Our customers run small vertical and five-axis machining centres unattended and want parts changed through the mill's side window.
We need a CNC side automatic parts loader that stands beside the mill, keeps its own stock and is run by the mill's control.

1. Volume: 200 a year.
2. Parts: up to 4.5 kg each; blocks up to 152 x 152 mm, and round blanks of 24 mm.
3. Stock: at least 50 round blanks, or 454 kg of evenly spread work, loaded by hand at 850 to 1,050 mm above the floor.
4. Reach: at least 1,400 mm ahead of the loader's front face, gripping 950 to 1,150 mm above the floor. The mill moves its own workholding sideways to meet the part. Fixed structure may stand at most 750 mm ahead of that face.
5. Pace: 900 mm/s horizontally into the mill, 600 mm/s vertically. A finished part comes out and the next blank goes in during one visit.
6. Size: 3,800 long, 2,000 wide and 2,600 mm high at any position, not counting what is inside the mill. Mass up to 1,200 kg without stock.
7. Supplies from the mill: air at 6 bar, 24 V DC at 2 A, and servo amplifiers of 200 V, 2.8 A rated and 8.5 A peak per motor.
8. Surroundings: coolant mist, chips and wet parts. One long side stays open for loading; people must be kept from moving parts on every side.
9. Stopping: category 1 to IEC 60204-1. Nothing may drop if power or air fails.
10. Transport: moving parts locked for the lorry.
11. Making: we are a general machine builder with sheet metal (press brake 1,250 mm), welding, coating, sawing, milling, turning and assembly. Suppliers cover castings, forgings, extrusions, mouldings, gears, electronics and motion parts.

## Design

**What the numbers ask for**

1. Load cases. I allow 60 kg for everything that travels into the mill, of which 38 kg also rises, both with two parts of 4.5 kg. The loaded table is 454 kg plus about 80 kg of its own, or 5.2 kN.

**Getting from stock to spindle**

2. A straight beam, not a jointed arm. An arm reaching 1,400 sweeps a circle 2,800 wide if it turns outstretched; the floor gives 2,000. A carriage on a beam needs 1,400 into the mill plus 1,126 to the last stock row, 2,526 in all. I give it 2,921.

3. The stock moves sideways, not the gripper. A cross slide on the arm would travel 572 to cover six columns and add its mass to every fast move. Instead a 711 x 1,219 table travels 711 on a deck 1,500 wide.

4. Two grippers on a 180-degree swivel. One gripper would need a trip back to the stock between parts: over 2 s each way for 2 m at 900 mm/s, with the spindle idle. The grippers stand 166 apart, close to one and a half row pitches (169), so the idle one comes down between rows of blanks.

**Four axes, four drives**

5. Long axis: rack and pinion. A 20 mm screw 3 m long whirls at about 7 Hz (15.4 x 5,130 m/s x 5 mm / (2π x 9 m²)), or 420 rpm. Even with a 20 mm lead it would need 2,700 rpm.
   - Need: 60 kg at 1 g, 590 N. A 1.27 N m servo through 5:1 on a pinion of 20 mm radius gives 302 N rated and 907 N peak.
   - Speed: 2,149 rpm at 900 mm/s; the motor is rated for 3,000.
   - End stops: ½ x 60 x 0.9² = 24 J, against buffers of 40 J. A motor still pushing with 907 N uses up the rest in 17 of squash, so the buffer's curve must be checked before release.

6. Vertical axis: the same motor and pinion through 10:1.
   - Need: 373 N to hold, 746 N to lift at 1 g. It gives 603 N rated and 1,814 N peak, at 2,865 rpm for 600 mm/s.
   - Guides: if all 38 kg hung at the swivel, 992 ahead of the ram, the moment would be 370 N m. Over 240 between the outer guide blocks that is 1.5 kN, or 3.1 kN when lifting at 1 g, still light for size 20.

7. Table axis: a 20 x 5 ball screw, since 50 mm/s needs only 600 rpm.
   - Need: about 320 N, to reach speed in 0.1 s and overcome friction. It gives 1,436 N rated.
   - Two supported shafts 1,080 apart carry the edges. On these alone the 20 mm plate would sag about 2 mm under 454 kg, so a rail under the screw carries the middle. I estimate 0.3 mm then, still to be tested.

8. Swivel: a bought air rotary unit of 10 N m. The laden hand, about 0.13 kg m², needs 2 N m to reach 180 deg/s in 0.2 s. Its hollow shaft passes tubes and leads.

**Holding a 24 mm blank and a 152 mm block**

9. Bought air grippers close 10 a jaw with 900 N in all. Pins screw into nine pairs of holes, stepped by 8, so each setting overlaps the next. The outermost pair opens to 160. Finger plates are C45; pins are 42CrMo4 with hardened tips.

10. A removable top has 60 pockets of 25. At the low limit the pin tips stand 2 above it.

**A stiff frame from plates and tubes**

11. Deck, side frames, feet and posts are separate S235 weldments, bolted together. The deck drops over the side frames with 4 of play, shimmed at the rear. Its bearers are 50 x 100 x 6 tube. With the table at its left end, an outer bearer carries 1.3 kN at 497 beyond its support: 646 N m / 36.8 cm³ = 18 MPa.

12. Beam, ram and arm are slotted 6063 extrusions, light and ready to take screws anywhere. The beam takes 675 m of section a year, enough for a die of our own, so it gets a small rib that the lower rail lies on. The upper rail is set by the carriage.

**How it is made**

- Guards, covers, frames: laser-cut and folded. The deck's long edges and the rear wings' top edges exceed our 1,250 brake, so they get welded strips. The deck's rim is made of strips too.
- Posts, feet, bearers, drain: sawn tube, welded and coated.
- Carriage plate, stops, head, drive block: 6061, with seats and holes milled.
- Nut bars: sawn flat bar, tapped in a jig.
- Pins: turned from hexagon bar.
- Bought: servos, reducers, rails, racks, ball screw, shafts, swivel, grippers, valves, sensors, panes.

**Cables and air**

- The carriage's cables come from the mill in one conduit, rise inside the front post to a tray on the beam and pass through a chain of R60.
- A loop carries six tubes and one lead to the ram and on inside the arm.
- Valves and junction box ride on the carriage. The encoders count turns without power, so there are no home switches.

**Assembly and service**

1. Bolt side frames to feet, lower the deck, shim and level.
2. Fit the table screw and rail, then the shafts and table; screw the shafts fast in line.
3. Bolt on the posts. Set the beam on its ledges, steadied by a sling because its middle lies 10 beyond them, and screw it on.
4. Join ram and carriage and slide the pinions into their racks. Set each rack against a 0.05 foil.
5. Fit arm, head and grippers, then cables, covers and guards. The side guard goes on over a bead of sealant along the deck's edge.
6. Fit the arm's red restraint and the swivel's lock screw; the table's restraint is screwed to the deck in step 2, before the table goes on. The motor cover has an open slot, so it comes off with the cable loop in place.

**Check against the brief**

The stronger gripper springs, higher or roofed guards, moved sensor and higher low limit of the ram called for below are not in the model yet, and hold up its release.

- 200 a year: to be tested; the processes suit it.
- 4.5 kg: to be tested on oily parts. Lifting at 1 g takes 88 N, a friction of 0.1 at 900 N.
- 152 blocks and 24 blanks: the outer pins open to 160 and the inner ones grip rounds of 18 to 34, met.
- Stock: 60 blanks at 920 high, met. 454 kg: strength met when spread, with at most 1.3 kN down on each 2.2 kN bushing and an estimated 0.5 kN sideways as the plate bends; sag to be tested. A pile on one corner is not allowed.
- Reach: 1,558, met. Pin tips range from 922 to 1,201 high, met. Structure ahead of the front face: 680, met.
- Speeds and one-visit exchange: met.
- Size: 3,382 long, about 1,740 wide over hanging cables, 2,331 high over the raised cable loop; met. Mass about 1,000 kg, met.
- Supplies: 1.4 A at 24 V, 6 bar and the given amplifiers; met.
- Mist, chips and wet parts: to be tested. Guide blocks, bushings and junction box are sealed, but the long rack lies open. Coolant that ran over the deck's edge would make the floor slippery where people load, so a rim stands on three edges. It is 8 high, since the table's bushings come in 11 above the deck, and the drip tray clears it by 3. The fourth edge, where the drive block slides in, is sealed to the side guard. A drain pipe of 25 at the rear left leads to a hose and a can, packed with the loader. When the table's restraint comes off, its two screws go back into their holes and a plug shuts the driver's hole.
- Keeping people out: missed over the guards' tops and on the open side, met through the side guard. Its viewing slots are 60 square; an arm would fit through, and the table comes within 300 of them, where 850 is the usual distance. So a clear pane, 420 square and 4 thick, covers each field of 380 and is screwed on from inside. All guards end at 1,940, yet the carriage passes 448 behind the side guard and closer behind the left wing; ISO 13857 asks for up to 800, so they must be raised or roofed over. A scanning sensor watches the open side; the table defeats it, coming 127 further out than the sensor's window, which also leans inward. The window must look straight down and stand beyond the table's reach by a hand's path while all stops; that path is to be tested.
- Stopping: category 1 is to be tested with the mill's safety relay. The ram's brake holds 2.2 x 10 / 0.02 = 1,100 N against 373 N, met. Holding parts without air: missed. The gripper springs leave 240 N, which holds 4.5 kg only at a friction of 0.18; the serrated pins must prove that. It leaves no margin, so the grippers need stronger springs, for twice the weight at the friction measured on oily parts: 2 x 44 / 0.18 = 490 N if it is 0.18. That may take a larger gripper, which must still open at 6 bar; if it is taller, the ram's low limit must rise as much, since the pin tips have only 2 to spare there.
- Transport locks: met for the arm, with four screws, the table, with one, and the swivel, with one. The table has no brake: at 0.8 g its 80 kg load the screw with 630 N x 5.5 mm / 10.7 mm³ = 324 MPa, half the yield of class 8.8. Without air the swivel would swing on the lorry, so an M6 screw through its plate stands 7 deep in the head; it is taken out on site.

Trade-offs I accept:
- The beam runs 1,347 beyond the rear post, tied to the back panel; its sag there is to be tested.
- The table may move only with the ram up, since 120 N on one gripper can turn the 10 N m swivel and the table pushes harder.
- The ram's lower bumper stands 10 below the control's limit, but the pins clear the table by only 2 there. If the ram overruns above the table, the pins strike before the bumper does. This one stays open: the low limit and bumper must rise by 8 plus the bumper's squash, for which the 950 asked for leaves room.
- The beam is too long for our anodising tank and stays bright.

design.py (build123d, millimetres) builds the pieces and their assembly, and ends with product, the parts list, where each made piece names the folder of its shop programs. Its other words: bodies: what moves as one, the first standing still; joins: how the copies of a body hold; joints: a tree, each at 0 in the pose drawn; stops: copies that meet at the end of a range; loops: pins that close a linkage; couples: gears, screws, belts and cables; cables: drawn only; order: each copy with the way it comes from, and how far; show: about six seconds of the product at work; along: threaded on before the wire is fixed; carries: the load of its use; yearly: how many are made in a year; spec: the ratings, loads, sizes and flows of such a product; drives: what moves each axis; tools: tool points with their payload; unit: two parts of one bought reducer or screw. Part 1 of 5:

FILE: design.py
"""Side-loading parts loader for a machining centre: carriage AU, ram AW, table AV, an air swivel and two air grippers."""

import math
from functools import cache

from build123d import *

# x = 0 is the beam's middle, y = 0 the deck's front face; the mill stands at -y.

# ---------------------------------------------------------------- sizes

# Travels between the soft limits, how far each axis stands from its low limit, and the overtravel from each limit to its bumper
AU_TRAVEL, AV_TRAVEL, AW_TRAVEL = 2921, 711, 279
AU_AT, AV_AT, AW_AT = 983, 240, 40
AU_OVER, AV_OVER, AW_OVER = 15, 10, 10
SWIVEL_ANGLE, JAW_STROKE = 180, 10

# Fasteners by thread diameter
PITCH = {3: 0.5, 4: 0.7, 5: 0.8, 6: 1, 8: 1.25, 10: 1.5, 16: 2}
CLEAR = {3: 3.4, 4: 4.5, 5: 5.5, 6: 6.6, 8: 9, 10: 11, 16: 17.5}
COUNTERBORE = {5: 9.5, 6: 11, 8: 14}
CAP_HEAD = {3: (5.5, 2.5), 4: (7, 3), 5: (8.5, 4), 6: (10, 5), 8: (13, 6)}  # ISO 4762: diameter, key
BUTTON_HEAD = {4: (7.6, 2.5), 5: (9.5, 3), 6: (10.5, 4), 8: (14, 5), 10: (17.5, 6)}  # ISO 7380: diameter, key
SUNK_HEAD = 2.24  # ISO 10642: head to thread
CLINCH = {5: (8.7, 2, 6.4, 0.9), 6: (11, 4, 8.7, 0.9)}  # body, height, shank, its length
WELD_NUT_AF, WELD_NUT_H, WELD_NUT_PILOT, WELD_NUT_HOLE = 17, 6.9, (12.4, 1.1), 12.5  # DIN 929 M10
LEAD_IN, DOWEL_PRESS, DOWEL_SLIP, DRIVER_HOLE = 0.5, 0.03, 0.02, 12
DIAMOND_LAND, DIAMOND_UNDER, DIAMOND_WAIST = 1, 0.02, 0.7  # a diamond pin's head: its lands, their undersize, its waist to its diameter

# Sheet and sawn pieces over 300 long don't fit the tumbler: their open edges are broken by hand before the coat, with no program
EDGE_BREAK = 0.3

# Deck: a welded plate with skirts, since the brake is shorter than its edge
DECK_LEFT, DECK_WIDTH, DECK_DEPTH, DECK_TOP, DECK_EDGE = -612, 1500, 1240, 800, 135
DECK_T, SKIRT_T = 10, 8
DECK_RIGHT, DECK_BOTTOM = DECK_LEFT + DECK_WIDTH, DECK_TOP - DECK_EDGE
MID_X, MID_Y = DECK_LEFT + DECK_WIDTH / 2, DECK_DEPTH / 2
BEARER_W, BEARER_H, BEARER_WALL = 50, 100, 6  # cross tubes under the deck
BEARER_Y = (100, 420, 820, 1140)
BEARER_Z = DECK_TOP - DECK_T - BEARER_H
DECK_CABLE_HOLE, DECK_CABLE_AT, DECK_GRIP_Z = 64, (-455, 658), (-DECK_T - 2, 2)
SKIRT_SPARE_HOLE = (354, 779)  # M6, left open
RIM_T, RIM_H, RIM_CORNER = 4, 8, 3  # on three edges of the deck; the table's bushings come in 11 above it
DRAIN_D, DRAIN_WALL, DRAIN_LENGTH, DRAIN_AT = 25, 2, 150, (-570, 1200)

# Feet and side frames
TUBE, TUBE_WALL, TUBE_R = 100, 6, 10
FOOT_LENGTH, FOOT_Z = 1550, 40
FOOT_X = DECK_RIGHT - FOOT_LENGTH / 2
LEVEL_SPAN, BOSS, BOSS_T = 1400, 60, 12  # levelling screws
PAD_W, PAD_LENGTH, PAD_T, PAD_BACK, PAD_ANCHOR, PAD_SKEW = 55, 170, 8, 28, 60, (-33, -10, 180, 180)
LEG_W, LEG_LIP, LEG_Z, LEG_TOP, LEG_T, LEG_R = 170, 40, 80, 788, 5, 6
FRAME_PLAY, SHIM_H, SHIM_SLOT = 4, 120, 106  # the deck drops over the side frames with this play; shims take it up at the rear
SKIRT_SPAN, BASE_DEPTH = DECK_DEPTH - 2 * SKIRT_T, DECK_DEPTH - FRAME_PLAY
LEG_SPAN = SKIRT_SPAN - FRAME_PLAY
LEG_BOLT_SPAN, LEG_SHOULDER = 130, 60
SILL_H, SILL_T, SILL_R = 120, 4, 5
TAB_W, TAB_Z, TAB_TOP, TAB_BOLT_Z = 160, 60, 174, 157
FOOT_BOLT_SPAN, FOOT_BOLT_Z = 80, 110  # a second row, from inside the legs, keeps the tubes from rolling
DECK_BOLT_Z = (682, 776)

# Posts
POST_X, POST_Z, POST_TOP = -100, 185, 1675
RIGHT_LEG_X = DECK_RIGHT - SKIRT_T - FRAME_PLAY - LEG_W / 2
POST_FLANGE_T, POST_FLANGE_Z = 8, 175
POST_BOLT_Z = (192, 266, 560, 636)
POST_Y = -POST_FLANGE_T - TUBE / 2
BEAM_PAD_T, BEAM_PAD_W, BEAM_PAD_H, BEAM_PAD_SPAN = 10, 170, 120, 138
LEDGE_W, LEDGE_REACH = 70, 40  # the beam rests on these while it is screwed on
TRIM_LENGTH, TRIM_WALL, TRIM_DROP = 76, 1.5, 8  # where the cables leave the post

# Slotted profile, 40 grid, slot 8
PROFILE, GRID, PROFILE_R, CORE = 80, 40, 3, 6.8
SLOT = ((4.1, 0), (4.1, 4.3), (10, 4.3), (10, 7.5), (5.3, 12.2))  # half width, depth
SLOT_LIP = SLOT[1][1]
CORNER_VOID, CORNER_VOID_IN, PORT_MOUTH = 4.5, 5.25, 4
CAVITY_HALF, CAVITY_KNEE, CAVITY_TIP, CAVITY_REACH, BEAM_WEB = 12, 27, 4, 36, (26, 32)
NUT_W, NUT_T, NUT_LENGTH, NUT_BALL, NUT_BALL_AT = 14, 6, 20, 4, 7
BEAM_H, BEAM_TOP, BEAM_FRONT, BEAM_LENGTH = 160, 1700, -680, 3375
BEAM_Z, BEAM_BACK, BEAM_MID = BEAM_TOP - BEAM_H / 2, BEAM_FRONT + BEAM_LENGTH, BEAM_FRONT + BEAM_LENGTH / 2
BEAM_SLOT_Z = [BEAM_Z + k * GRID for k in (-1.5, -0.5, 0.5, 1.5)]
BEAM_FACE = PROFILE / 2
DATUM_H, DATUM_W = 2, 3  # a rib of the beam that the lower rail lies on

# Size 20 profile rail with low blocks
RAIL_W, RAIL_H, RAIL_SEAT, RAIL_PITCH, RAIL_PLAY = 20, 15.5, 9, 60, 0.05
BLOCK_W, BLOCK_LENGTH, BLOCK_H, BLOCK_GAP, BLOCK_HOLES = 42, 70, 28, 6, 32
AU_RAIL_HOLES, AW_RAIL_HOLES, AV_RAIL_HOLES, LONG_BAR_HOLES = 56, 11, 14, 14
AU_RAIL_LENGTH, AW_RAIL_LENGTH, AV_RAIL_LENGTH = 3360, 630, 840
AU_RAIL_Z = (BEAM_SLOT_Z[0], BEAM_SLOT_Z[3])

# Racks and pinions, module 2
MODULE, PINION_TEETH, BACKLASH, PRESSURE_ANGLE = 2, 20, 0.16, 20
TOOTH, PINION_R = math.pi * MODULE, MODULE * PINION_TEETH / 2
RACK_W, RACK_BACK, RACK_LINE, RACK_SEAT = 20, 9, 9, 14  # from the screws' line to the back and to the pitch line
AU_RACK_TEETH, AW_RACK_TEETH, AU_RACK_HOLES, AW_RACK_HOLES, RACK_PITCH = 480, 100, 25, 5, 120
PINION_FACE, PINION_HUB, PINION_HUB_D, KEY, KEY_LENGTH = 18, 14, 30, 5, 22

# 400 W servo and size 60 planetary reducer
MOTOR_SQUARE, MOTOR_FLANGE_T, MOTOR_PILOT, MOTOR_PILOT_H, MOTOR_CIRCLE = 60, 8, 50, 3, 70
SHAFT_D, MOTOR_SHAFT, MOTOR_LENGTH, BRAKE_MOTOR_LENGTH = 14, 30, 105, 135
PLUG_H, PLUG_W, PLUG_LENGTH, POWER_PLUG, ENCODER_PLUG = 16, 20, 24, 50, 12  # the plugs stand so far from the motor's back
POWER_LEAD, ENCODER_LEAD = 8, 6
REDUCER_LENGTH, REDUCER_FLANGE_T, REDUCER_ADAPTER, REDUCER_SHAFT, AU_RATIO, AW_RATIO = 72, 8, 28, 36, 5, 10
HUB_D, HUB_SCREW_AT = 32, (3, 11, -60.5)  # the clamp hub that takes the motor's shaft
MOTOR_RATED, MOTOR_PEAK, REDUCER_YIELD, SCREW_YIELD = 1.27, 3.82, 0.95, 0.9  # torques in N m, and efficiencies

# End stops; AU has cellular buffers that take the laden carriage at full speed, 24 J, and a dowel holds each of their blocks
BUMPER_D, SMALL_BUMPER_D, BUMPER_H, STOP_GRIP = 20, 12, 10, 19
AU_STOP_W, AU_STOP_T, AU_STOP_H, AU_STOP_BUMPER, AU_STOP_SCREW, AU_STOP_PIN = 40, 50, 64, 22, 15, 35
BUFFER_D, BUFFER_H, STOP_DOWEL, STOP_DOWEL_LENGTH = 40, 32, 10, 50
STRIKER_H, STRIKER_T, STRIKER_W, STRIKER_Z, STRIKER_SCREWS, STRIKER_GRIP = 25, 20, 42, 1635, 22, 16
AW_STOP_W, AW_STOP_H, AW_STOP_BUMPER = 45, 50, 33
AW_STOP_HEAD, AW_STOP_FOOT, AW_STOP_SCREW, AW_STOP_GRIP, AW_DOWEL_LENGTH = 15, 20, 23, 9, 30  # the foot is screwed and dowelled to the ram
AW_BUMPER_H, AW_BUMPER_PITCH, AW_BUMPERS = 15, 28, 3  # in a row along the carriage plate's edge

# Carriage
CARRIAGE_Y = BEAM_FRONT + AU_STOP_T + BUFFER_H + AU_OVER + AU_AT
CARRIAGE_LENGTH, PLATE_T, PLATE_Z, PLATE_TOP = 260, 10, 1535, 1932
CARRIAGE_BACK = CARRIAGE_Y + CARRIAGE_LENGTH
PLATE_X = BEAM_FACE + BLOCK_H
PLATE_FACE = PLATE_X + PLATE_T
PLATE_CABLE_HOLE, PLATE_CABLE_AT = 30, (562, 1790)
AU_BLOCK_Y = (CARRIAGE_Y + BLOCK_LENGTH / 2, CARRIAGE_BACK - BLOCK_LENGTH / 2)
AW_BLOCK_Z = (1620, 1740, 1860)
AU_PINION_Y, AW_PINION_Z = CARRIAGE_BACK - 50, 1835
COVER_T, COVER_R, COVER_TOP = 2, 2, 1930
MOTOR_COVER_X, MOTOR_COVER_H, MOTOR_COVER_BACK = -164, 142, 140
RAM_COVER_X, RAM_COVER_H, RAM_COVER_LID = 296, 373, 84
COVER_BAR_W, COVER_BAR_T, COVER_SCREW_IN = 25, 12, 15
COVER_SCREW_Z, COVER_BAR_SCREW_Z = (1585, 1741, 1897), (1600, 1765)
SHELF_T, SHELF_R, SHELF_IN, SHELF_FLANGE = 6, 8, 6, 40  # carries chain, valves and cover
SHELF_TOP = COVER_TOP - COVER_T
SHELF_UNDER = SHELF_TOP - SHELF_T
TAG_PLATE_X, TAG_PLATE_Z, TAG_PLATE_H, TAG_SCREW_X, TAG_SCREW_Z = 28, 1733, 54, 36, 1749
BOARD_W, BOARD_H, BOARD_T, BOARD_R, BOARD_IN, STANDOFF = 66, 90, 1.6, 2, 4.5, 8  # junction board
BOARD_Y, BOARD_Z = 619, 1818
BOARD_SOCKETS = {"mill": (0, -30), "valves": (-14, 30), "head": (12, 30), "pressure": (20, -14)}
CASE_W, CASE_H, CASE_D, CASE_WALL, CASE_FLOOR, CASE_R, LID_T = 76, 116, 50, 4, 3, 6, 4  # its sealed box
GLAND_UP, GLAND_ROW = 38, {"pressure": -11, "valves": 12, "head": 35}
GLAND = {12: (15, 16.7, 22, 6), 16: (19, 21.2, 25, 8)}  # by thread: spanner, cap, height, cable
VALVES_AT, VALVES_W, VALVES_D, VALVES_H = (-35, 620), 60, 56, 44

# Ram and arm
RAM_X, RAM_Y, RAM_LENGTH = PLATE_FACE + BLOCK_H + PROFILE / 2, CARRIAGE_Y + 100, 840
ARM_TOP, ARM_LENGTH = 1172, 900
ARM_Z, ARM_BACK, RAM_LEFT = ARM_TOP - PROFILE / 2, RAM_Y + PROFILE / 2, RAM_X - PROFILE / 2
ARM_TIP = ARM_BACK - ARM_LENGTH
AW_RAIL_Y, AW_RACK_Y, AW_RAIL_Z = RAM_Y + GRID / 2, RAM_Y - GRID / 2, 1640
ELBOW_T, ELBOW_LENGTH, ELBOW_H = 5, 300, 160
ELBOW_RAM_Z, ELBOW_ARM_Y = (1191, 1225), (270, 370)
TIE_GRIP = PROFILE / 2 - CAVITY_HALF  # the tie screws bear under the arm's upper screw ports and draw it up against the ram's end
TIE_ACCESS = 13.5  # for their heads and the key, in the arm's underside

# Head
HEAD_W, HEAD_LENGTH, HEAD_WALL, HEAD_BACK_WALL, HEAD_NOSE_WALL, HEAD_FLOOR, HEAD_POCKET_R = 110, 264, 10, 14, 18, 10, 11
HEAD_NOSE, HEAD_BOTTOM = ARM_TIP - HEAD_LENGTH, ARM_TOP - PROFILE
SWIVEL_Y = ARM_TIP - HEAD_LENGTH / 2
HEAD_CABLE_HOLE, TONGUE, TONGUE_SCREW_Y, NOSE_SCREW_SPAN = 24, 130, (-248, -341), 76
HEAD_DOWEL, HEAD_DOWEL_LENGTH, HEAD_DOWEL_HOLE = 6, 16, 12  # in two corner voids of the arm
ROTARY_LENGTH, ROTARY_W, ROTARY_H, ROTARY_PILOT, ROTARY_BORE, ROTARY_HOLES = 160, 84, 46, 70, 24, (64, 110)
FLANGE_D, FLANGE_PILOT, FLANGE_CIRCLE, FLANGE_DROP = 66, 36, 52, 3
SWIVEL_PLATE_W, SWIVEL_PLATE_LENGTH, SWIVEL_PLATE_T, GRIPPER_SPAN = 100, 216, 10, 166
DOWEL, DOWEL_LENGTH, DOWEL_OUT, GRIPPER_DOWEL_Y, JAW_DOWELS = 5, 14, 5, 14, (39, 14)  # they place the plates and grippers
SPLITTER_W, SPLITTER_D, SPLITTER_H, SPLITTER_Y, SPLITTER_HOLES, M8_PITCH, M8_PLUG = 52, 24, 14, -66, (38, -5), 12, (10, 20)
GRIPPER_TOP = HEAD_BOTTOM - FLANGE_DROP - SWIVEL_PLATE_T
GRIPPER_W, GRIPPER_D, GRIPPER_H, GRIPPER_HOLES, GRIPPER_PORT_Z = 96, 50, 54, 70, -16
PISTON_D, PISTON_T, PISTON_TOP, PISTON_ROD, WEDGE_PIN, WEDGE_AT = 56, 7, -3, 12, 6, (20, -33)
AIR_BAR, SEAL_YIELD = 6, 0.95
PISTON_FORCE = int(round(AIR_BAR / 10 * SEAL_YIELD * math.pi * PISTON_D ** 2 / 4, -1))
JAW_IN, JAW_OUT, JAW_TOP, JAW_BOTTOM, JAW_W, JAW_HOLES = 16.5, 56, -26, -62, 24, (29, 49)
FINGER_IN, FINGER_OUT, FINGER_W, FINGER_T = 13, 92, 60, 12
FINGER_HOLES = [(21 + 8 * k, span) for k, span in enumerate((16, 30, 44, 30, 44, 30, 44, 30, 44))]  # pairs: from the middle, and apart
PIN_SETTING = (FINGER_HOLES[2], FINGER_HOLES[0])  # gripper 1 is set for parts of 44 to 64, gripper 2 for the template's blanks
PIN_D, PIN_LENGTH, PIN_THREAD, PIN_STUD, PIN_HEX, PIN_HEX_H, PIN_TIP_D, PIN_TAPER = 10, 43, 8, 10, 12, 8, 6, 3
PIN_GROOVES, PIN_GROOVE_W, PIN_GROOVE_D, PIN_RELIEF_D, PIN_CHAMFER = range(4, 20, 2), 2, 9, 6.3, 0.8

# Table
TABLE_W, TABLE_D, TABLE_T, TEMPLATE_T = 711, 1219, 20, 12
TABLE_X = RAM_X - AV_TRAVEL / 2 + AV_AT
POCKET_D, POCKET_PITCH, POCKET_COUNT = 25, (114.3, 112.5), (6, 10)
WAY_SPAN, WAY_X, WAY_LENGTH, WAY_SHAFT, WAY_H, WAY_BASE, WAY_FLANGE, WAY_HOLES = 1080, 145, 1470, 20, 27, 45, 5, (150, 30)  # supported shaft SBR 20
BUSH_SPAN, BUSH_LENGTH, BUSH_W, BUSH_TOP, BUSH_DROP, BUSH_HOLES, RISER_H = 610, 50, 48, 23, 16, (35, 35), 38
TABLE_Z = DECK_TOP + WAY_H + BUSH_TOP + RISER_H

# Table actuator: a screw 20 x 5 over a size 20 rail, which takes the thrust's moment and carries the table's middle.
SCREW_D, SCREW_LEAD, SCREW_Z, JOURNAL, SCREW_STUB = 20, 5, DECK_TOP + 45, 15, 12
BALL_NUT_LENGTH, BALL_NUT_W, BALL_NUT_H, BALL_NUT_HOLES = 70, 40, 44, 44
YOKE_X, YOKE_LENGTH, YOKE_Z = TABLE_X + 10, BLOCK_LENGTH + BALL_NUT_LENGTH, SCREW_Z + BALL_NUT_H / 2
AV_BLOCK_X, BALL_NUT_X = YOKE_X - BLOCK_LENGTH / 2, YOKE_X + BALL_NUT_LENGTH / 2
HOUSING_LEFT = YOKE_X - YOKE_LENGTH / 2 - AV_AT - AV_OVER - BUMPER_H
HOUSING_LENGTH = AV_TRAVEL + YOKE_LENGTH + 2 * (AV_OVER + BUMPER_H)
HOUSING_RIGHT = HOUSING_LEFT + HOUSING_LENGTH
HOUSING_W, HOUSING_H, HOUSING_WALL, HOUSING_FOOT, HOUSING_SLOT, HOUSING_BOSS, HOUSING_PORTS = 65, 73, 4.5, 100, 23, 10.5, (52, 59)
HOUSING_SEAM_Z, HOUSING_SEAM_R = 34, 1
AV_RAIL_X, AV_RAIL_Z = HOUSING_LEFT + 2 + AV_RAIL_LENGTH / 2, DECK_TOP + HOUSING_WALL
YOKE_FOOT_Z, YOKE_FOOT_W, YOKE_FOOT_GRIP, YOKE_FOOT_BORE = AV_RAIL_Z + BLOCK_H, 45, 23, 22
END_T, END_H, DRIVE_BLOCK_LENGTH, DRIVE_BLOCK_H, COUPLING_ROOM, SEAT_SHOULDER = 12, 82, 80, 75, 40, 27
END_PLATE_HOLE, END_PLATE_LIFT = 5.8, 1  # ISO 273 coarse, and clear of the deck: the plate lines up with the ball screw
BEARING_OD, BEARING_W, INNER_RING, SHIM_T, END_FLOAT = 32, 9, 20.4, 0.5, 1.8
DRIVE_BLOCK_X = HOUSING_LEFT - END_T
COUPLING_D, COUPLING_LENGTH, COUPLING_HUB, COUPLING_SCREW_AT, AV_BUMPER_Z = 30, 40, 13, (10.5, 3), SCREW_Z + 21
COUPLING_DEPTH = MOTOR_SHAFT + COUPLING_LENGTH / 2 + 2
STRIP_W, STRIP_T, YOKE_W, YOKE_TONGUE, YOKE_WING_Z, YOKE_GAP, YOKE_FLOOR_Z, YOKE_SCREWS = 30, 1.5, 65, 20, 875, 34, 880.5, (100, 50)
BOX_X, BOX_LENGTH, BOX_D, BOX_H, BOX_SCREW_H, BOX_FOOT_W, BOX_FOOT_H, BOX_FOOT_X = -610, 305, 160, 79, 51, 30, 64, (-548, -402)

# Guards
GUARD_T, GUARD_R, GUARD_Z, GUARD_TOP, GUARD_LIP, BRAKE = 3, 3, 650, 1940, 30, 1250
GUARD_SET = GUARD_T + GUARD_R
GUARD_FLANGE, GUARD_FLANGE_Z, GUARD_REAR_Z = 42, 680, 810
WINDOW, WINDOW_R, WINDOW_PITCH, WINDOW_COUNT, WINDOW_Y, WINDOW_Z = 60, 12, 80, 5, (220, 710), 1392
PANE, PANE_T, PANE_R, PANE_SCREWS = 420, 4, 6, 400  # one closes each field of viewing slots
FILLER_X, FILLER_LIP, FILLER_STEP, FILLER_STEP_Z = -780, 20, 6, 1185
WING_ANGLE, WING_FRONT, WING_Z, WING_KNEE_Z, WING_BACK_Z = 16, 62, 692, 775, 960
WING_LENGTH = (BEAM_BACK - DECK_DEPTH) / math.cos(math.radians(WING_ANGLE))
BACK_HALF = DECK_WIDTH / 2 - WING_LENGTH * math.sin(math.radians(WING_ANGLE))
WING_TOP, WING_CAP_LENGTH = GUARD_TOP - GUARD_T, 1468  # the top edge is longer than the brake, so it is a welded strip
HAT_W, HAT_H, HAT_FLANGE, HAT_Z, HAT_FROM, HAT_LENGTH = 45, 35, 18, 1515, 60, 700  # two lengths, since the brake is shorter
TRAY_Z, TRAY_SLOPE, TRAY_LIP, TRAY_LIP_LENGTH, TRAY_FROM, TRAY_SPOUT, TRAY_SPOUT_HALF, TRAY_LENGTH = DECK_TOP + RIM_H + 4, 8, 38, 1240, 120, 12, 680, 1464
SENSOR_X, SENSOR_Y, SENSOR_Z, SENSOR_D, SENSOR_LENGTH, SENSOR_TILT = 808, DECK_DEPTH - 18, 1777, 72, 82, 30
SENSOR_BRACKET_Z, SENSOR_SCREW_X, SENSOR_SCREW_Z = (1755, 1928), 838, (1821, 1917)

# Cable tray, chains and shipping restraints; the restraints' screws reach across a gap into holes of the arm and the table
CHAIN_TRAY_X, CHAIN_TRAY_Z, CHAIN_TRAY_LENGTH, CHAIN_TRAY_LIP, CHAIN_TRAY_DROP = -175, 1678, 1170, 24, 54
CHAIN_D, CHAIN_R, CHAIN_X, CHAIN_FIXED_Y, CHAIN_MOVING_Y, CHAIN_CLAMP_H, CHAIN_CLAMP_HOLES = 30, 60, -115, 880, 580, 40, 46
CHAIN_LOW = CHAIN_TRAY_Z + COVER_T + CHAIN_CLAMP_H / 2
CHAIN_HIGH = CHAIN_LOW + 2 * CHAIN_R
HANGER_W, HANGER_T, HANGER_R, HANGER_Y, HANGER_END = 64, 5, 6, 535, 12  # tows the chain
HANGER_Z = CHAIN_HIGH + CHAIN_CLAMP_H / 2
LOOP_D, LOOP_Y, LOOP_X, LOOP_TOP, LOOP_HOLE, LOOP_CLAMP_Z = 20, ARM_BACK + 14, (36, RAM_X + PROFILE / 2), 2072, 28, 1330
LOOP_RIB_PITCH = 3  # of the conduit's corrugation
CLIP, CLIP_EYE = 20, 7
COIL_AT, COIL_R = (-470, 275), 115  # the link to the mill lies coiled on the deck
RED_T, RED_R, LOCK_GAP, ARM_LOCK, TABLE_LOCK, ARM_LOCK_HOLE = 6, 8, 3, 25, 16, 20
SWIVEL_LOCK, SWIVEL_LOCK_AT, SWIVEL_LOCK_HOLE = 20, -42, 8
RED_X, RED_TOE, RED_TOP, RED_NECK, RED_REACH, RED_HEEL, RED_ARM_H = -13, 22, 1128, 28, 225, 55, 40
RED_FACE = RAM_LEFT - LOCK_GAP
LOCK_X, LOCK_Y, LOCK_W, LOCK_D, LOCK_TAB = -14, 12, 110, 38, 36

# Screw patterns and small fittings
AU_RACK_OFFSET, AW_RACK_OFFSET = 76, 31  # teeth from each rack's middle to its pinion
CHAIN_TRAY_PITCH, SHELF_SCREW_Y, MOTOR_COVER_SCREW_IN, MOTOR_COVER_SCREW_Z, VALVE_HOLES = 540, (435, 575, 625), 22, 1905, 72
NOSE_SCREW_IN, ROTARY_GRIP, GRIPPER_GRIP, EAR_T = 12, 36, 4, 5
WAY_SCREWS, TEMPLATE_SIDE_SCREWS, TEMPLATE_END_SCREWS = 10, (679, 670), (-38, 1135)
HOUSING_SCREWS, DRIVE_BLOCK_SCREWS, BEARING_CAP_SCREWS, YOKE_GRIP = (420, 82), (30, 48), (44, 34), 7
STRIP_SCREWS, BOX_FOOT_SCREWS = 16, 100
AIR_UNIT_Y, EXHAUST_Y, AIR_Z, AIR_UNIT_HOLES, AIR_BODY, AIR_PORT_OUT = 200, 290, 745, 64, 44, 28  # outside the side guard
EARTH_Y, LUG_T = 130, 1
GUARD_SCREW_IN, SIDE_GUARD_PITCH, SIDE_GUARD_SCREW_Z, WING_SCREW_IN, WING_SCREW_Z = 24, 560, (685, 770), 48, (710, 750)
FILLER_SEAM_Z, FILLER_MILL_Z = (767, 1145, 1554, 1912), (696, 1096, 1496, 1896)
GUARD_SEAM_Z, BACK_SCREW_Z, TRAY_SCREW_PITCH = (870, 1370, 1870), (1075, 1490, 1905), 230
STOP_BUTTON_AT, STOP_BUTTON_HOLES, DECK_CLIP_X, WING_CLIP_Z, SENSOR_CLIP = 300, 84, (-210, 150, 520), (1400, 900), (20, 1800)
RED_TOE_SCREW, RED_SCREW_X, RED_SCREW_Z, ARM_LOCK_Y, ARM_LOCK_PITCH = (-1, 680), 76, (700, 778), -135, 44
LOCK_SCREWS, LOCK_SCREW_Y = 82, 26

# ---------------------------------------------------------------- helpers

X, Y, Z = Vector(1, 0, 0), Vector(0, 1, 0), Vector(0, 0, 1)
STANDING, HANGING = (Align.CENTER, Align.CENTER, Align.MIN), (Align.CENTER, Align.CENTER, Align.MAX)


def sin(degrees):
    return math.sin(math.radians(degrees))


def cos(degrees):
    return math.cos(math.radians(degrees))


def tan(degrees):
    return math.tan(math.radians(degrees))


def tap_drill(d):
    return round(d - PITCH[d], 1)


def about(middle, span):
    return middle - span / 2, middle + span / 2


def row(middle, pitch, count):
    return [middle + (k - (count - 1) / 2) * pitch for k in range(count)]


def facing(point, out, along=None):
    """A place whose z points along out and whose x along the second direction."""
    return Plane(point, x_dir=along or (Y if abs(out.X) > 0.5 else X), z_dir=out).location


def seats(out, x, y, z, along=None):
    """Places on a grid that face out; each coordinate is one number or several."""
    xs, ys, zs = ([v] if isinstance(v, (int, float)) else v for v in (x, y, z))
    return [facing((a, b, c), out, along) for a in xs for b in ys for c in zs]


def both_ends(x, y, z, depth=DECK_DEPTH):
    """Seats on the front, and their like on the back."""
    return seats(-Y, x, y, z) + seats(Y, x, depth - y, z)


def turned_pair(x, y, z, depth=DECK_DEPTH):
    return [Pos(x, y, z), Pos(x, depth - y, z) * Rot(0, 0, 180)]


def sunk(places, depth):
    return [p * Pos(0, 0, -depth) for p in places]


def behind(places, depth):
    """The far side of a wall, facing the other way."""
    return [p * Pos(0, 0, -depth) * Rot(180, 0, 0) for p in places]


def on(places, *spots):
    return [p * s for p in places for s in spots]


def toward_dowel(dowel, seat, out):
    """A diamond pin's place: its x points at the round dowel, so that its lands stand across the line between the two."""
    return facing(seat.position, out, dowel.position - seat.position)


def bolt_circle(diameter, z=0, count=4, start=45):
    return [Pos(diameter / 2 * cos(start + 360 * k / count), diameter / 2 * sin(start + 360 * k / count), z) for k in range(count)]


def own(name, places):
    """Places of the product, as the first copy of that piece sees them."""
    return [AT[name][0].inverse() * p for p in places]


def brick(x, y, z, mode=Mode.ADD):
    """A box between three pairs of coordinates."""
    with Locations((min(x), min(y), min(z))):
        Box(abs(x[1] - x[0]), abs(y[1] - y[0]), abs(z[1] - z[0]), align=Align.MIN, mode=mode)


def disc(d, z0, z1, mode=Mode.ADD, at=Location()):
    with Locations(at * Pos(0, 0, min(z0, z1))):
        Cylinder(d / 2, abs(z1 - z0), align=STANDING, mode=mode)


def drill(places, d, depth):
    with Locations(places):
        Cylinder(d / 2, depth, align=HANGING, mode=Mode.SUBTRACT)


def blind(places, d, depth):
    """A hole that ends in the drill's point."""
    drill(places, d, depth)
    with Locations(sunk(places, depth)):
        Cone(0, d / 2, d / 2 / tan(59), align=HANGING, mode=Mode.SUBTRACT)


def tap(places, d, depth):
    """A blind thread, with the tap drill running on under it."""
    drill(places, d, depth)
    blind(places, tap_drill(d), depth + math.ceil(2 * PITCH[d]))


def counterbore(places, d, above, under):
    """A clearance hole under each screw's seat, and room for its head above."""
    drill(places, CLEAR[d], under)
    drill(sunk(places, -above), COUNTERBORE[d], above)


def countersink(places, d, depth):
    drill(places, CLEAR[d], depth)
    with Locations(places):
        Cone(0, SUNK_HEAD * d / 2, SUNK_HEAD * d / 2, align=HANGING, mode=Mode.SUBTRACT)


def break_bore(part, d):
    """The lead-in at the mouths of a bore."""
    chamfer([e for e in part.edges().filter_by(GeomType.CIRCLE) if abs(e.radius - d / 2) < 1e-6 and not e.is_interior], LEAD_IN)


def break_edges(part, t, size):
    """Chamfers a sheet's cut edges on both faces, and then those that run on from a bend's end. Size 0 leaves it as the laser cuts it."""
    if not size:
        return
    cuts = part.faces().filter_by(lambda f: 2 * f.area < t * sum(e.length for e in f.edges()))
    skin, cut_edges = part.faces().filter_by(lambda f: f not in cuts), set(cuts.edges())
    bend_ends = {v: line % 0 for line in skin.filter_by(GeomType.CYLINDER).edges().filter_by(GeomType.LINE) for v in line.vertices()}
    edges = [e for e in skin.filter_by(GeomType.PLANE).edges() if e in cut_edges]
    reliefs = [e for e in edges if any(e.length <= 2 * t or (e % 0).cross(bend_ends[v]).length < 1e-6 for v in e.vertices() if v in bend_ends)]
    chamfer([e for e in edges if e not in reliefs], size)
    if middles := [e.center() for e in reliefs if e.length > 2 * t]:
        chamfer([min(part.edges(), key=lambda e: (e.center() - middle).length) for middle in middles], size)


def outline(points, r=0):
    with BuildSketch() as sketch:
        Polygon(*points, align=None)
        if r:
            fillet(sketch.vertices(), r)
    return sketch.sketch


def mirrored(half):
    """A whole outline from its right half."""
    return [*half, *((-u, v) for u, v in reversed(half))]


def folded(points, t, r):
    """The section of a bent sheet: one face follows the points, the metal lies to their left, r is the inside radius."""
    face = [Vector(p) for p in points]
    ways = [(b - a).normalized() for a, b in zip(face, face[1:])]
    lefts = [Z.cross(w) for w in ways]
    other = [p + (a + b) * (t / (1 + a.dot(b))) for p, a, b in zip(face, lefts[:1] + lefts, lefts + lefts[-1:])]
    with BuildSketch() as section:
        Polygon(*face, *reversed(other), align=None)
        for k in range(1, len(face) - 1):
            outer, inner = (face[k], other[k]) if ways[k - 1].cross(ways[k]).Z > 0 else (other[k], face[k])
            fillet(section.vertices().sort_by_distance(outer)[0], r + t)
            fillet(section.vertices().sort_by_distance(inner)[0], r)
    return section.sketch


def setback(t, r, angle=90):
    return (t + r) * tan(angle / 2)


def flange(start, end, out, up, height, t, r, angle=90):
    """Bends a flange up from the sheet. start and end lie on the outside corner's line; out points away from the sheet."""
    plane = Plane(start, x_dir=out, z_dir=out.cross(up))
    section = folded([(-setback(t, r, angle) - 1, 0), (0, 0), (height * cos(angle), height * sin(angle))], t, r)
    run = Vector(end) - Vector(start)
    extrude(plane * section, run.length, run.normalized())


def sheet(plane, points, t):
    extrude(plane * outline(points), t, plane.z_dir)


def box_tube(w, h, wall, r):
    with BuildSketch() as section:
        RectangleRounded(w, h, r)
        RectangleRounded(w - 2 * wall, h - 2 * wall, r - wall, mode=Mode.SUBTRACT)
    return section.sketch


# ---------------------------------------------------------------- where each copy stands

AT = {}

# Feet, side frames, deck and posts
LEG_X = (POST_X, RIGHT_LEG_X)
FEET = turned_pair(FOOT_X, -TUBE / 2, FOOT_Z + TUBE / 2, BASE_DEPTH)
AT["Front foot tube"], AT["Rear foot tube"] = ([p] for p in FEET)
AT["Foot cap"] = on(FEET, facing((FOOT_LENGTH / 2, 0, 0), X), facing((-FOOT_LENGTH / 2, 0, 0), -X))
AT["Foot tab"] = [p for k in (0, 1) for p in (turned_pair(x, 0, TAB_Z, BASE_DEPTH)[k] for x in LEG_X)]
LEVELS = [(x, y) for y in (-TUBE / 2, BASE_DEPTH + TUBE / 2) for x in about(FOOT_X, LEVEL_SPAN)]
AT["Foot boss"] = [Pos(x, y, FOOT_Z - BOSS_T) for x, y in LEVELS]
AT["Levelling nut"] = behind(AT["Foot boss"], 0)
AT["Levelling screw"] = [Pos(x, y, PAD_T) for x, y in LEVELS]
AT["Anchor pad"] = [Pos(x, y, 0) * Rot(0, 0, turn) for (x, y), turn in zip(LEVELS, PAD_SKEW)]
AT["Left side frame"], AT["Right side frame"] = ([Pos(x + LEG_W / 2, SKIRT_T, LEG_Z)] for x in LEG_X)
AT["Sill"] = [Pos(x + LEG_W / 2, BASE_DEPTH / 2, LEG_Z) for x in LEG_X]
AT["Deck plate"] = [Pos(MID_X, MID_Y, DECK_TOP)]
AT["Front skirt"], AT["Rear skirt"] = ([p] for p in turned_pair(MID_X, 0, DECK_BOTTOM))
AT["Left skirt"], AT["Right skirt"] = [Pos(DECK_LEFT, MID_Y, DECK_BOTTOM) * Rot(0, 0, -90)], [Pos(DECK_RIGHT, MID_Y, DECK_BOTTOM) * Rot(0, 0, 90)]
AT["Deck bearer"] = [Pos(MID_X, y, BEARER_Z + BEARER_H / 2) for y in BEARER_Y]
AT["Long rim"], AT["Short rim"] = turned_pair(MID_X, 0, DECK_TOP), [Pos(DECK_RIGHT, MID_Y, DECK_TOP) * Rot(0, 0, 90)]
AT["Drain pipe"] = [Pos(*DRAIN_AT, DECK_TOP - DECK_T)]
AT["Post tube"] = turned_pair(POST_X, POST_Y, POST_Z)
AT["Post flange"] = AT["Post spacer"] = turned_pair(POST_X, 0, POST_FLANGE_Z)
AT["Beam pad"] = [Pos(-BEAM_FACE, y, BEAM_SLOT_Z[1]) for y in (POST_Y, DECK_DEPTH - POST_Y)]
AT["Beam ledge"] = on(AT["Beam pad"], Pos(-BEAM_PAD_T, 0, -BEAM_PAD_H / 2))
AT["Tab bolt"] = [s for x in LEG_X for s in both_ends(about(x, LEG_BOLT_SPAN), 0, TAB_BOLT_Z, BASE_DEPTH)]
AT["Foot bolt"] = behind([s for x in LEG_X for s in both_ends(about(x, FOOT_BOLT_SPAN), 0, FOOT_BOLT_Z, BASE_DEPTH)], SKIRT_T + LEG_T)
AT["Edge trim"] = [Pos(POST_X, POST_Y + (TUBE - TUBE_WALL) / 2, POST_TOP)]
AT["Deck bolt"] = both_ends(about(RIGHT_LEG_X, LEG_BOLT_SPAN), 0, DECK_BOLT_Z)
AT["Post bolt"] = both_ends(about(POST_X, LEG_BOLT_SPAN), -POST_FLANGE_T, POST_BOLT_Z + DECK_BOLT_Z)
for name, x, heights in (("Left frame nut", POST_X, POST_BOLT_Z + DECK_BOLT_Z), ("Right frame nut", RIGHT_LEG_X, DECK_BOLT_Z)):
    AT[name] = on(behind(both_ends(about(x, LEG_BOLT_SPAN), 0, (TAB_BOLT_Z, *heights), BASE_DEPTH), SKIRT_T + LEG_T), Rot(0, 0, 90))
AT["Frame shim"] = (seats(Y, LEG_X, SKIRT_T + LEG_SPAN, sum(DECK_BOLT_Z) / 2)
                    + seats(Y, POST_X, SKIRT_T + LEG_SPAN, (POST_FLANGE_Z + 2 + SHIM_H / 2, DECK_BOTTOM - 1 - SHIM_H / 2)))

# Beam, with rails, rack, stops and cable tray
AT["Beam"] = [facing((0, BEAM_FRONT, BEAM_Z), Y, -X)]
AT["Beam screw"] = [s for p in AT["Beam pad"] for s in seats(-X, -BEAM_FACE - BEAM_PAD_T, about(p.position.Y, BEAM_PAD_SPAN), BEAM_SLOT_Z[:3])]
AT["AU rail"] = seats(X, BEAM_FACE, BEAM_MID, AU_RAIL_Z)
AT["AU rail screw"] = seats(X, BEAM_FACE + RAIL_SEAT, row(BEAM_MID, RAIL_PITCH, AU_RAIL_HOLES), AU_RAIL_Z)
AT["Long nut bar"] = seats(X, BEAM_FACE - SLOT_LIP, row(BEAM_MID, LONG_BAR_HOLES * RAIL_PITCH, AU_RAIL_HOLES // LONG_BAR_HOLES), AU_RAIL_Z)
AU_RACK_Y = AU_PINION_Y + AU_RACK_OFFSET * TOOTH
AT["AU rack"] = seats(X, BEAM_FACE, AU_RACK_Y, BEAM_SLOT_Z[1])
AT["AU rack screw"] = seats(X, BEAM_FACE + RACK_SEAT, row(AU_RACK_Y, RACK_PITCH, AU_RACK_HOLES), BEAM_SLOT_Z[1])
BEAM_BARS = seats(X, BEAM_FACE - SLOT_LIP, row(AU_RACK_Y, AW_RACK_HOLES * RACK_PITCH, AU_RACK_HOLES // AW_RACK_HOLES), BEAM_SLOT_Z[1])
AT["AU stop"] = [Pos(BEAM_FACE, BEAM_FRONT + AU_STOP_T, BEAM_Z), Pos(BEAM_FACE, BEAM_BACK - AU_STOP_T, BEAM_Z) * Rot(180, 0, 0)]
AT["AU stop screw"] = on(AT["AU stop"], *seats(X, STOP_GRIP, -AU_STOP_SCREW, about(0, GRID)))
STOP_DOWEL_SEATS = on(AT["AU stop"], facing((0, -AU_STOP_PIN, 0), X))
AT["AU stop dowel"] = sunk(STOP_DOWEL_SEATS, STOP_DOWEL_LENGTH - AU_STOP_W)
AT["AU bumper"] = on(AT["AU stop"], facing((AU_STOP_BUMPER, 0, 0), Y))
AT["Chain tray"] = [Pos(-BEAM_FACE, y, CHAIN_TRAY_Z) for y in (MID_Y, MID_Y + DECK_DEPTH - 2 * POST_Y)]
AT["Chain tray screw"] = on(AT["Chain tray"], *seats(-X, -COVER_T, row(0, CHAIN_TRAY_PITCH, 3), BEAM_SLOT_Z[2] - CHAIN_TRAY_Z))
AT["Beam slot nut"] = sunk(sunk(AT["Beam screw"], BEAM_PAD_T) + sunk(AT["Chain tray screw"], COVER_T) + sunk(AT["AU stop screw"], STOP_GRIP),
                           SLOT_LIP)
AT["Tray chain end"] = [Pos(CHAIN_X, CHAIN_FIXED_Y, CHAIN_TRAY_Z + COVER_T)]
AT["Tray chain screw"] = on(AT["Tray chain end"], *seats(Z, about(0, CHAIN_CLAMP_HOLES), 0, CHAIN_CLAMP_H))
AT["Tray chain nut"] = behind(AT["Tray chain screw"], CHAIN_CLAMP_H + COVER_T)

# Carriage and its two drives
AU_DRIVE = facing((PLATE_FACE, AU_PINION_Y, BEAM_SLOT_Z[1] + RACK_LINE + PINION_R), -X, Y)
AW_DRIVE = facing((PLATE_X, AW_RACK_Y - RACK_LINE - PINION_R, AW_PINION_Z), X, Z)
AV_DRIVE = facing((DRIVE_BLOCK_X - DRIVE_BLOCK_LENGTH, MID_Y, SCREW_Z), X, Y)
AT["Carriage plate"] = [Pos(PLATE_X, CARRIAGE_Y, PLATE_Z)]
AT["AU block"] = seats(X, BEAM_FACE, AU_BLOCK_Y, AU_RAIL_Z)
AT["AW block"] = seats(-X, RAM_LEFT, AW_RAIL_Y, AW_BLOCK_Z, Z)
BLOCK_SEATS = seats(Z, about(0, BLOCK_HOLES), about(0, BLOCK_HOLES), BLOCK_H)
AT["AU block screw"], AT["AW block screw"] = (sunk(on(AT[block], *BLOCK_SEATS), -PLATE_T / 2) for block in ("AU block", "AW block"))
for axis, drive in (("AU", AU_DRIVE), ("AW", AW_DRIVE)):
    AT[f"{axis} reducer"] = AT[f"{axis} reducer input"] = AT[f"{axis} reducer output"] = [drive]
    AT[f"{axis} servo"] = AT[f"{axis} rotor"] = sunk([drive], REDUCER_LENGTH)
    AT[f"{axis} pinion"] = sunk([drive], PINION_FACE - REDUCER_SHAFT)
AT["AV servo"] = AT["AV rotor"] = [AV_DRIVE]
AT["Pinion key"] = on([AU_DRIVE, AW_DRIVE], Pos(SHAFT_D / 2 - 3, 0, REDUCER_SHAFT / 2 + 2))
AT["Pinion set screw"] = on(AT["AU pinion"] + AT["AW pinion"], facing((0, PINION_HUB_D / 2, -PINION_HUB / 2), Y))
HUB_SEAT = facing(HUB_SCREW_AT, X)
AT["Hub screw"] = on([AU_DRIVE, AW_DRIVE], HUB_SEAT)
AT["Reducer screw"] = on([AU_DRIVE, AW_DRIVE], *bolt_circle(MOTOR_CIRCLE, PLATE_T / 2))
AT["AU striker"] = seats(-X, PLATE_X, (CARRIAGE_Y + STRIKER_T / 2, CARRIAGE_BACK - STRIKER_T / 2), STRIKER_Z, Z)
AT["Striker screw"] = on(AT["AU striker"], *seats(Z, about(0, STRIKER_SCREWS), 0, STRIKER_GRIP))
AT["Plate grommet"] = seats(X, PLATE_FACE, *PLATE_CABLE_AT)
AT["Servo screw"] = behind(on(AT["AU servo"] + AT["AW servo"] + AT["AV servo"], *bolt_circle(MOTOR_CIRCLE)), MOTOR_FLANGE_T)
COVER_BAR_Y = about(CARRIAGE_Y + CARRIAGE_LENGTH / 2, CARRIAGE_LENGTH - 2 * COVER_T - COVER_BAR_T)
AT["Cover bar"] = [Pos(PLATE_FACE, y, COVER_SCREW_Z[1]) for y in COVER_BAR_Y]
AT["Cover bar screw"] = seats(-X, PLATE_X + PLATE_T / 2, COVER_BAR_Y, COVER_BAR_SCREW_Z)
AT["Ram cover"] = [Pos(RAM_COVER_X, CARRIAGE_Y, COVER_TOP)]
AT["Ram cover screw"] = seats(-Y, PLATE_FACE + COVER_SCREW_IN, CARRIAGE_Y, COVER_SCREW_Z) + seats(Y, PLATE_FACE + COVER_SCREW_IN, CARRIAGE_BACK,
    COVER_SCREW_Z)
AT["Shelf"] = [Pos(PLATE_X, CARRIAGE_Y, SHELF_TOP)]
AT["Shelf screw"] = seats(X, PLATE_FACE, SHELF_SCREW_Y, SHELF_TOP - SHELF_FLANGE + 10)
AT["Motor cover"] = [Pos(PLATE_X, CARRIAGE_Y, COVER_TOP)]
MOTOR_COVER_SCREW_Y = (CARRIAGE_Y + MOTOR_COVER_SCREW_IN, CARRIAGE_BACK - MOTOR_COVER_SCREW_IN)
AT["Motor cover screw"] = (seats(Z, (MOTOR_COVER_X + MOTOR_COVER_SCREW_IN, PLATE_X - MOTOR_COVER_SCREW_IN), MOTOR_COVER_SCREW_Y, COVER_TOP)
                           + seats(-X, MOTOR_COVER_X, MOTOR_COVER_SCREW_Y, MOTOR_COVER_SCREW_Z))
AT["Chain hanger"] = [Pos(CHAIN_X, HANGER_Y, SHELF_UNDER)]
AT["Hanger screw"] = on(AT["Chain hanger"], *seats(-Z, about(0, CHAIN_CLAMP_HOLES), 0, -HANGER_T))
AT["Carriage chain end"] = behind([Pos(CHAIN_X, CHAIN_MOVING_Y, HANGER_Z)], 0)
AT["Carriage chain screw"] = on(AT["Carriage chain end"], *seats(Z, about(0, CHAIN_CLAMP_HOLES), 0, CHAIN_CLAMP_H))
AT["Loop grommet"] = [Pos(LOOP_X[0], LOOP_Y, SHELF_TOP)]
AT["Valve block"] = [Pos(*VALVES_AT, SHELF_UNDER)]
AT["Valve screw"] = on(AT["Valve block"], *seats(-Z, about(0, VALVE_HOLES), 0, -EAR_T))
AT["Junction box"] = [facing((PLATE_X, BOARD_Y, BOARD_Z), -X, -Y)]
AT["Junction lid"] = sunk(AT["Junction box"], -CASE_D)
LID_SEATS = seats(Z, about(0, CASE_W - 2 * CASE_R), about(0, CASE_H - 2 * CASE_R), CASE_D)
AT["Lid screw"] = on(AT["Junction box"], *sunk(LID_SEATS, -LID_T))
LEAD_GLANDS, SIGNAL_GLAND = seats(X, CASE_W / 2, GLAND_ROW.values(), GLAND_UP, Z), facing((0, -CASE_H / 2, GLAND_UP), -Y)
AT["Lead gland"], AT["Signal gland"] = on(AT["Junction box"], *LEAD_GLANDS), on(AT["Junction box"], SIGNAL_GLAND)
AT["Junction board"] = sunk(AT["Junction box"], -CASE_FLOOR - STANDOFF)
BOARD_HOLES = seats(Z, about(0, BOARD_W - 2 * BOARD_IN), about(0, BOARD_H - 2 * BOARD_IN), 0)
AT["Board standoff"] = sunk(on(AT["Junction board"], *BOARD_HOLES), STANDOFF)
AT["Board screw"] = sunk(on(AT["Junction board"], *BOARD_HOLES), -BOARD_T)
AT["Switch plate"] = [Pos(TAG_PLATE_X, CARRIAGE_Y, TAG_PLATE_Z)]

AT["Pressure switch"] = [Pos(TAG_SCREW_X, CARRIAGE_Y, TAG_SCREW_Z)]
AT["Switch screw"] = seats(-Y, (TAG_SCREW_X, PLATE_X + PLATE_T / 2), CARRIAGE_Y - COVER_T, TAG_SCREW_Z)

# Ram and arm
AT["Ram"] = [Pos(RAM_X, RAM_Y, ARM_TOP)]
AT["Arm"] = [facing((RAM_X, ARM_TIP, ARM_Z), Y)]
AW_RACK_Z = AW_PINION_Z - AW_RACK_OFFSET * TOOTH
AT["AW rail"], AT["AW rack"] = seats(-X, RAM_LEFT, AW_RAIL_Y, AW_RAIL_Z, Z), seats(-X, RAM_LEFT, AW_RACK_Y, AW_RACK_Z, -Z)
AT["AW rail screw"] = seats(-X, RAM_LEFT - RAIL_SEAT, AW_RAIL_Y, row(AW_RAIL_Z, RAIL_PITCH, AW_RAIL_HOLES))
AT["AW rack screw"] = seats(-X, RAM_LEFT - RACK_SEAT, AW_RACK_Y, row(AW_RACK_Z, RACK_PITCH, AW_RACK_HOLES))
AT["Short nut bar"], AT["Ram nut bar"] = BEAM_BARS + sunk(AT["AW rack"], SLOT_LIP), sunk(AT["AW rail"], SLOT_LIP)
RACK_ACCESS = [s for s in seats(-X, PLATE_X, AW_RACK_Y, row(AW_RACK_Z, RACK_PITCH, AW_RACK_HOLES)) if s.position.Z > PLATE_Z]
AT["AW stop"] = [Pos(RAM_LEFT, RAM_Y, PLATE_Z + AW_AT - AW_TRAVEL - AW_OVER - AW_BUMPER_H),
                 Pos(RAM_LEFT, RAM_Y, PLATE_TOP + AW_AT + AW_OVER + AW_BUMPER_H) * Rot(180, 0, 0)]
AT["AW stop screw"] = on(AT["AW stop"], *seats(-X, -AW_STOP_GRIP, about(0, GRID), AW_STOP_SCREW, Z))
AW_DOWEL_SEATS = on(AT["AW stop"], facing((0, 0, AW_STOP_SCREW), -X))
AT["AW stop dowel"] = sunk(AW_DOWEL_SEATS, AW_DOWEL_LENGTH - AW_STOP_FOOT)
AT["AW bumper"] = on(AT["AW stop"], *seats(Z, -AW_STOP_BUMPER, row(0, AW_BUMPER_PITCH, AW_BUMPERS), 0))
AT["Elbow plate"] = [Pos(x, ARM_BACK, ARM_Z - PROFILE / 2) for x in (RAM_LEFT - ELBOW_T, RAM_LEFT + PROFILE)]
ELBOW_SIDES = ((-X, RAM_LEFT - ELBOW_T), (X, RAM_LEFT + PROFILE + ELBOW_T))
ELBOW_RAM = [s for out, x in ELBOW_SIDES for s in seats(out, x, about(RAM_Y, GRID), ELBOW_RAM_Z, Z)]
ELBOW_ARM = [s for out, x in ELBOW_SIDES for s in seats(out, x, ELBOW_ARM_Y, about(ARM_Z, GRID))]
AT["Elbow screw"] = ELBOW_RAM + ELBOW_ARM
AT["Tie screw"] = on(AT["Ram"], *seats(-Z, about(0, GRID), about(0, GRID), -TIE_GRIP))
AT["Loop clamp"] = [facing((RAM_X + GRID / 2, ARM_BACK, LOOP_CLAMP_Z), Y)]
AT["Loop clamp screw"] = [facing((RAM_X + GRID / 2, ARM_BACK + EAR_T, LOOP_CLAMP_Z), Y, Z)]
AT["Tongue screw"] = seats(Z, about(RAM_X, GRID), TONGUE_SCREW_Y, ARM_TOP + COVER_T, Y)
AT["Ram slot nut"] = sunk(ELBOW_RAM, ELBOW_T + SLOT_LIP) + sunk(AT["Loop clamp screw"], EAR_T + SLOT_LIP) + sunk(AT["AW stop screw"],
    AW_STOP_GRIP + SLOT_LIP)
AT["Arm slot nut"] = sunk(ELBOW_ARM, ELBOW_T + SLOT_LIP) + sunk(AT["Tongue screw"], COVER_T + SLOT_LIP)

# Head
AT["Head housing"] = [Pos(RAM_X, SWIVEL_Y, HEAD_BOTTOM)]
AT["Head screw"] = seats(-Y, about(RAM_X, GRID), ARM_TIP - HEAD_BACK_WALL, about(ARM_Z, GRID))
HEAD_DOWEL_SEATS = [facing((RAM_X + s, ARM_TIP, ARM_Z + s), Y) for s in about(0, PROFILE - 2 * CORNER_VOID_IN)]
AT["Head dowel"] = sunk(HEAD_DOWEL_SEATS[:1], HEAD_DOWEL_LENGTH / 2)
AT["Head diamond pin"] = [toward_dowel(*HEAD_DOWEL_SEATS, Y)]
AT["Head cover"] = [Pos(RAM_X, ARM_TIP, ARM_TOP)]
AT["Head cover screw"] = (seats(Z, RAM_X - (HEAD_W - HEAD_WALL) / 2, SWIVEL_Y, ARM_TOP + COVER_T) + seats(Z, RAM_X, HEAD_NOSE + NOSE_SCREW_IN,
    ARM_TOP + COVER_T)
                          + seats(-Y, about(RAM_X, NOSE_SCREW_SPAN), HEAD_NOSE - COVER_T, ARM_Z))
AT["Swivel case"] = [Pos(RAM_X, SWIVEL_Y, HEAD_BOTTOM + HEAD_FLOOR)]
ROTARY_SEATS = seats(Z, about(0, ROTARY_HOLES[0]), about(0, ROTARY_HOLES[1]), ROTARY_GRIP)
AT["Swivel screw"] = on(AT["Swivel case"], *ROTARY_SEATS)
SPLITTER_SEATS = seats(Z, about(0, SPLITTER_HOLES[0]), SPLITTER_HOLES[1], SPLITTER_H)
SPLITTER_PORTS = seats(Y, row(0, M8_PITCH, 4), SPLITTER_D / 2, SPLITTER_H / 2)
AT["Sensor splitter"] = on(AT["Swivel case"], Pos(0, SPLITTER_Y, ROTARY_H))
AT["Splitter screw"], AT["Sensor plug"] = on(AT["Sensor splitter"], *SPLITTER_SEATS), on(AT["Sensor splitter"], *SPLITTER_PORTS)
AT["Swivel flange"] = [Pos(RAM_X, SWIVEL_Y, HEAD_BOTTOM - FLANGE_DROP)]
AT["Cable grip"] = on(AT["Swivel flange"], Pos(0, 0, -3))
AT["Swivel plate"] = [Pos(RAM_X, SWIVEL_Y, GRIPPER_TOP)]
AT["Swivel plate screw"] = behind(on(AT["Swivel plate"], *bolt_circle(FLANGE_CIRCLE)), 0)
AT["Swivel dowel"] = on(AT["Swivel plate"], Pos(FLANGE_CIRCLE / 2, 0, 2))
AT["Gripper body"] = AT["Gripper piston"] = [Pos(RAM_X, y, GRIPPER_TOP) for y in about(SWIVEL_Y, GRIPPER_SPAN)]
AT["Gripper screw"] = on(AT["Gripper body"], *seats(Z, about(0, GRIPPER_HOLES), 0, GRIPPER_GRIP))
GRIPPER_DOWEL_SEATS = [Pos(k * GRIPPER_HOLES / 2, k * GRIPPER_DOWEL_Y, 0) for k in (1, -1)]
AT["Gripper dowel"] = sunk(on(AT["Gripper body"], GRIPPER_DOWEL_SEATS[0]), DOWEL_OUT)
AT["Gripper diamond pin"] = on(AT["Gripper body"], toward_dowel(*GRIPPER_DOWEL_SEATS, -Z))
AT["Gripper jaw"] = on(AT["Gripper body"], Location(), Rot(0, 0, 180))
AT["Air elbow"] = on(AT["Gripper body"], facing((GRIPPER_W / 2, 0, GRIPPER_PORT_Z), X, Y), facing((-GRIPPER_W / 2, 0, GRIPPER_PORT_Z), -X, Y))
AT["Air elbow"][2:] = on(AT["Air elbow"][2:], Rot(0, 0, 180))
AT["Finger plate"] = sunk(AT["Gripper jaw"], FINGER_T - JAW_BOTTOM)
AT["Finger plate screw"] = on(AT["Finger plate"], *seats(-Z, JAW_HOLES, 0, FINGER_T / 2))
FINGER_DOWEL_SEATS = seats(Z, JAW_DOWELS[0], about(0, JAW_DOWELS[1]), FINGER_T)
AT["Finger dowel"] = sunk(on(AT["Finger plate"], *FINGER_DOWEL_SEATS), DOWEL_LENGTH - DOWEL_OUT)
AT["Finger pin"] = [pin for k, (x, span) in enumerate(PIN_SETTING) for pin in on(AT["Finger plate"][2 * k:2 * k + 2], *seats(Z, x, about(0, span), 0))]

# Table and its drive
WAY_Y = about(MID_Y, WAY_SPAN)
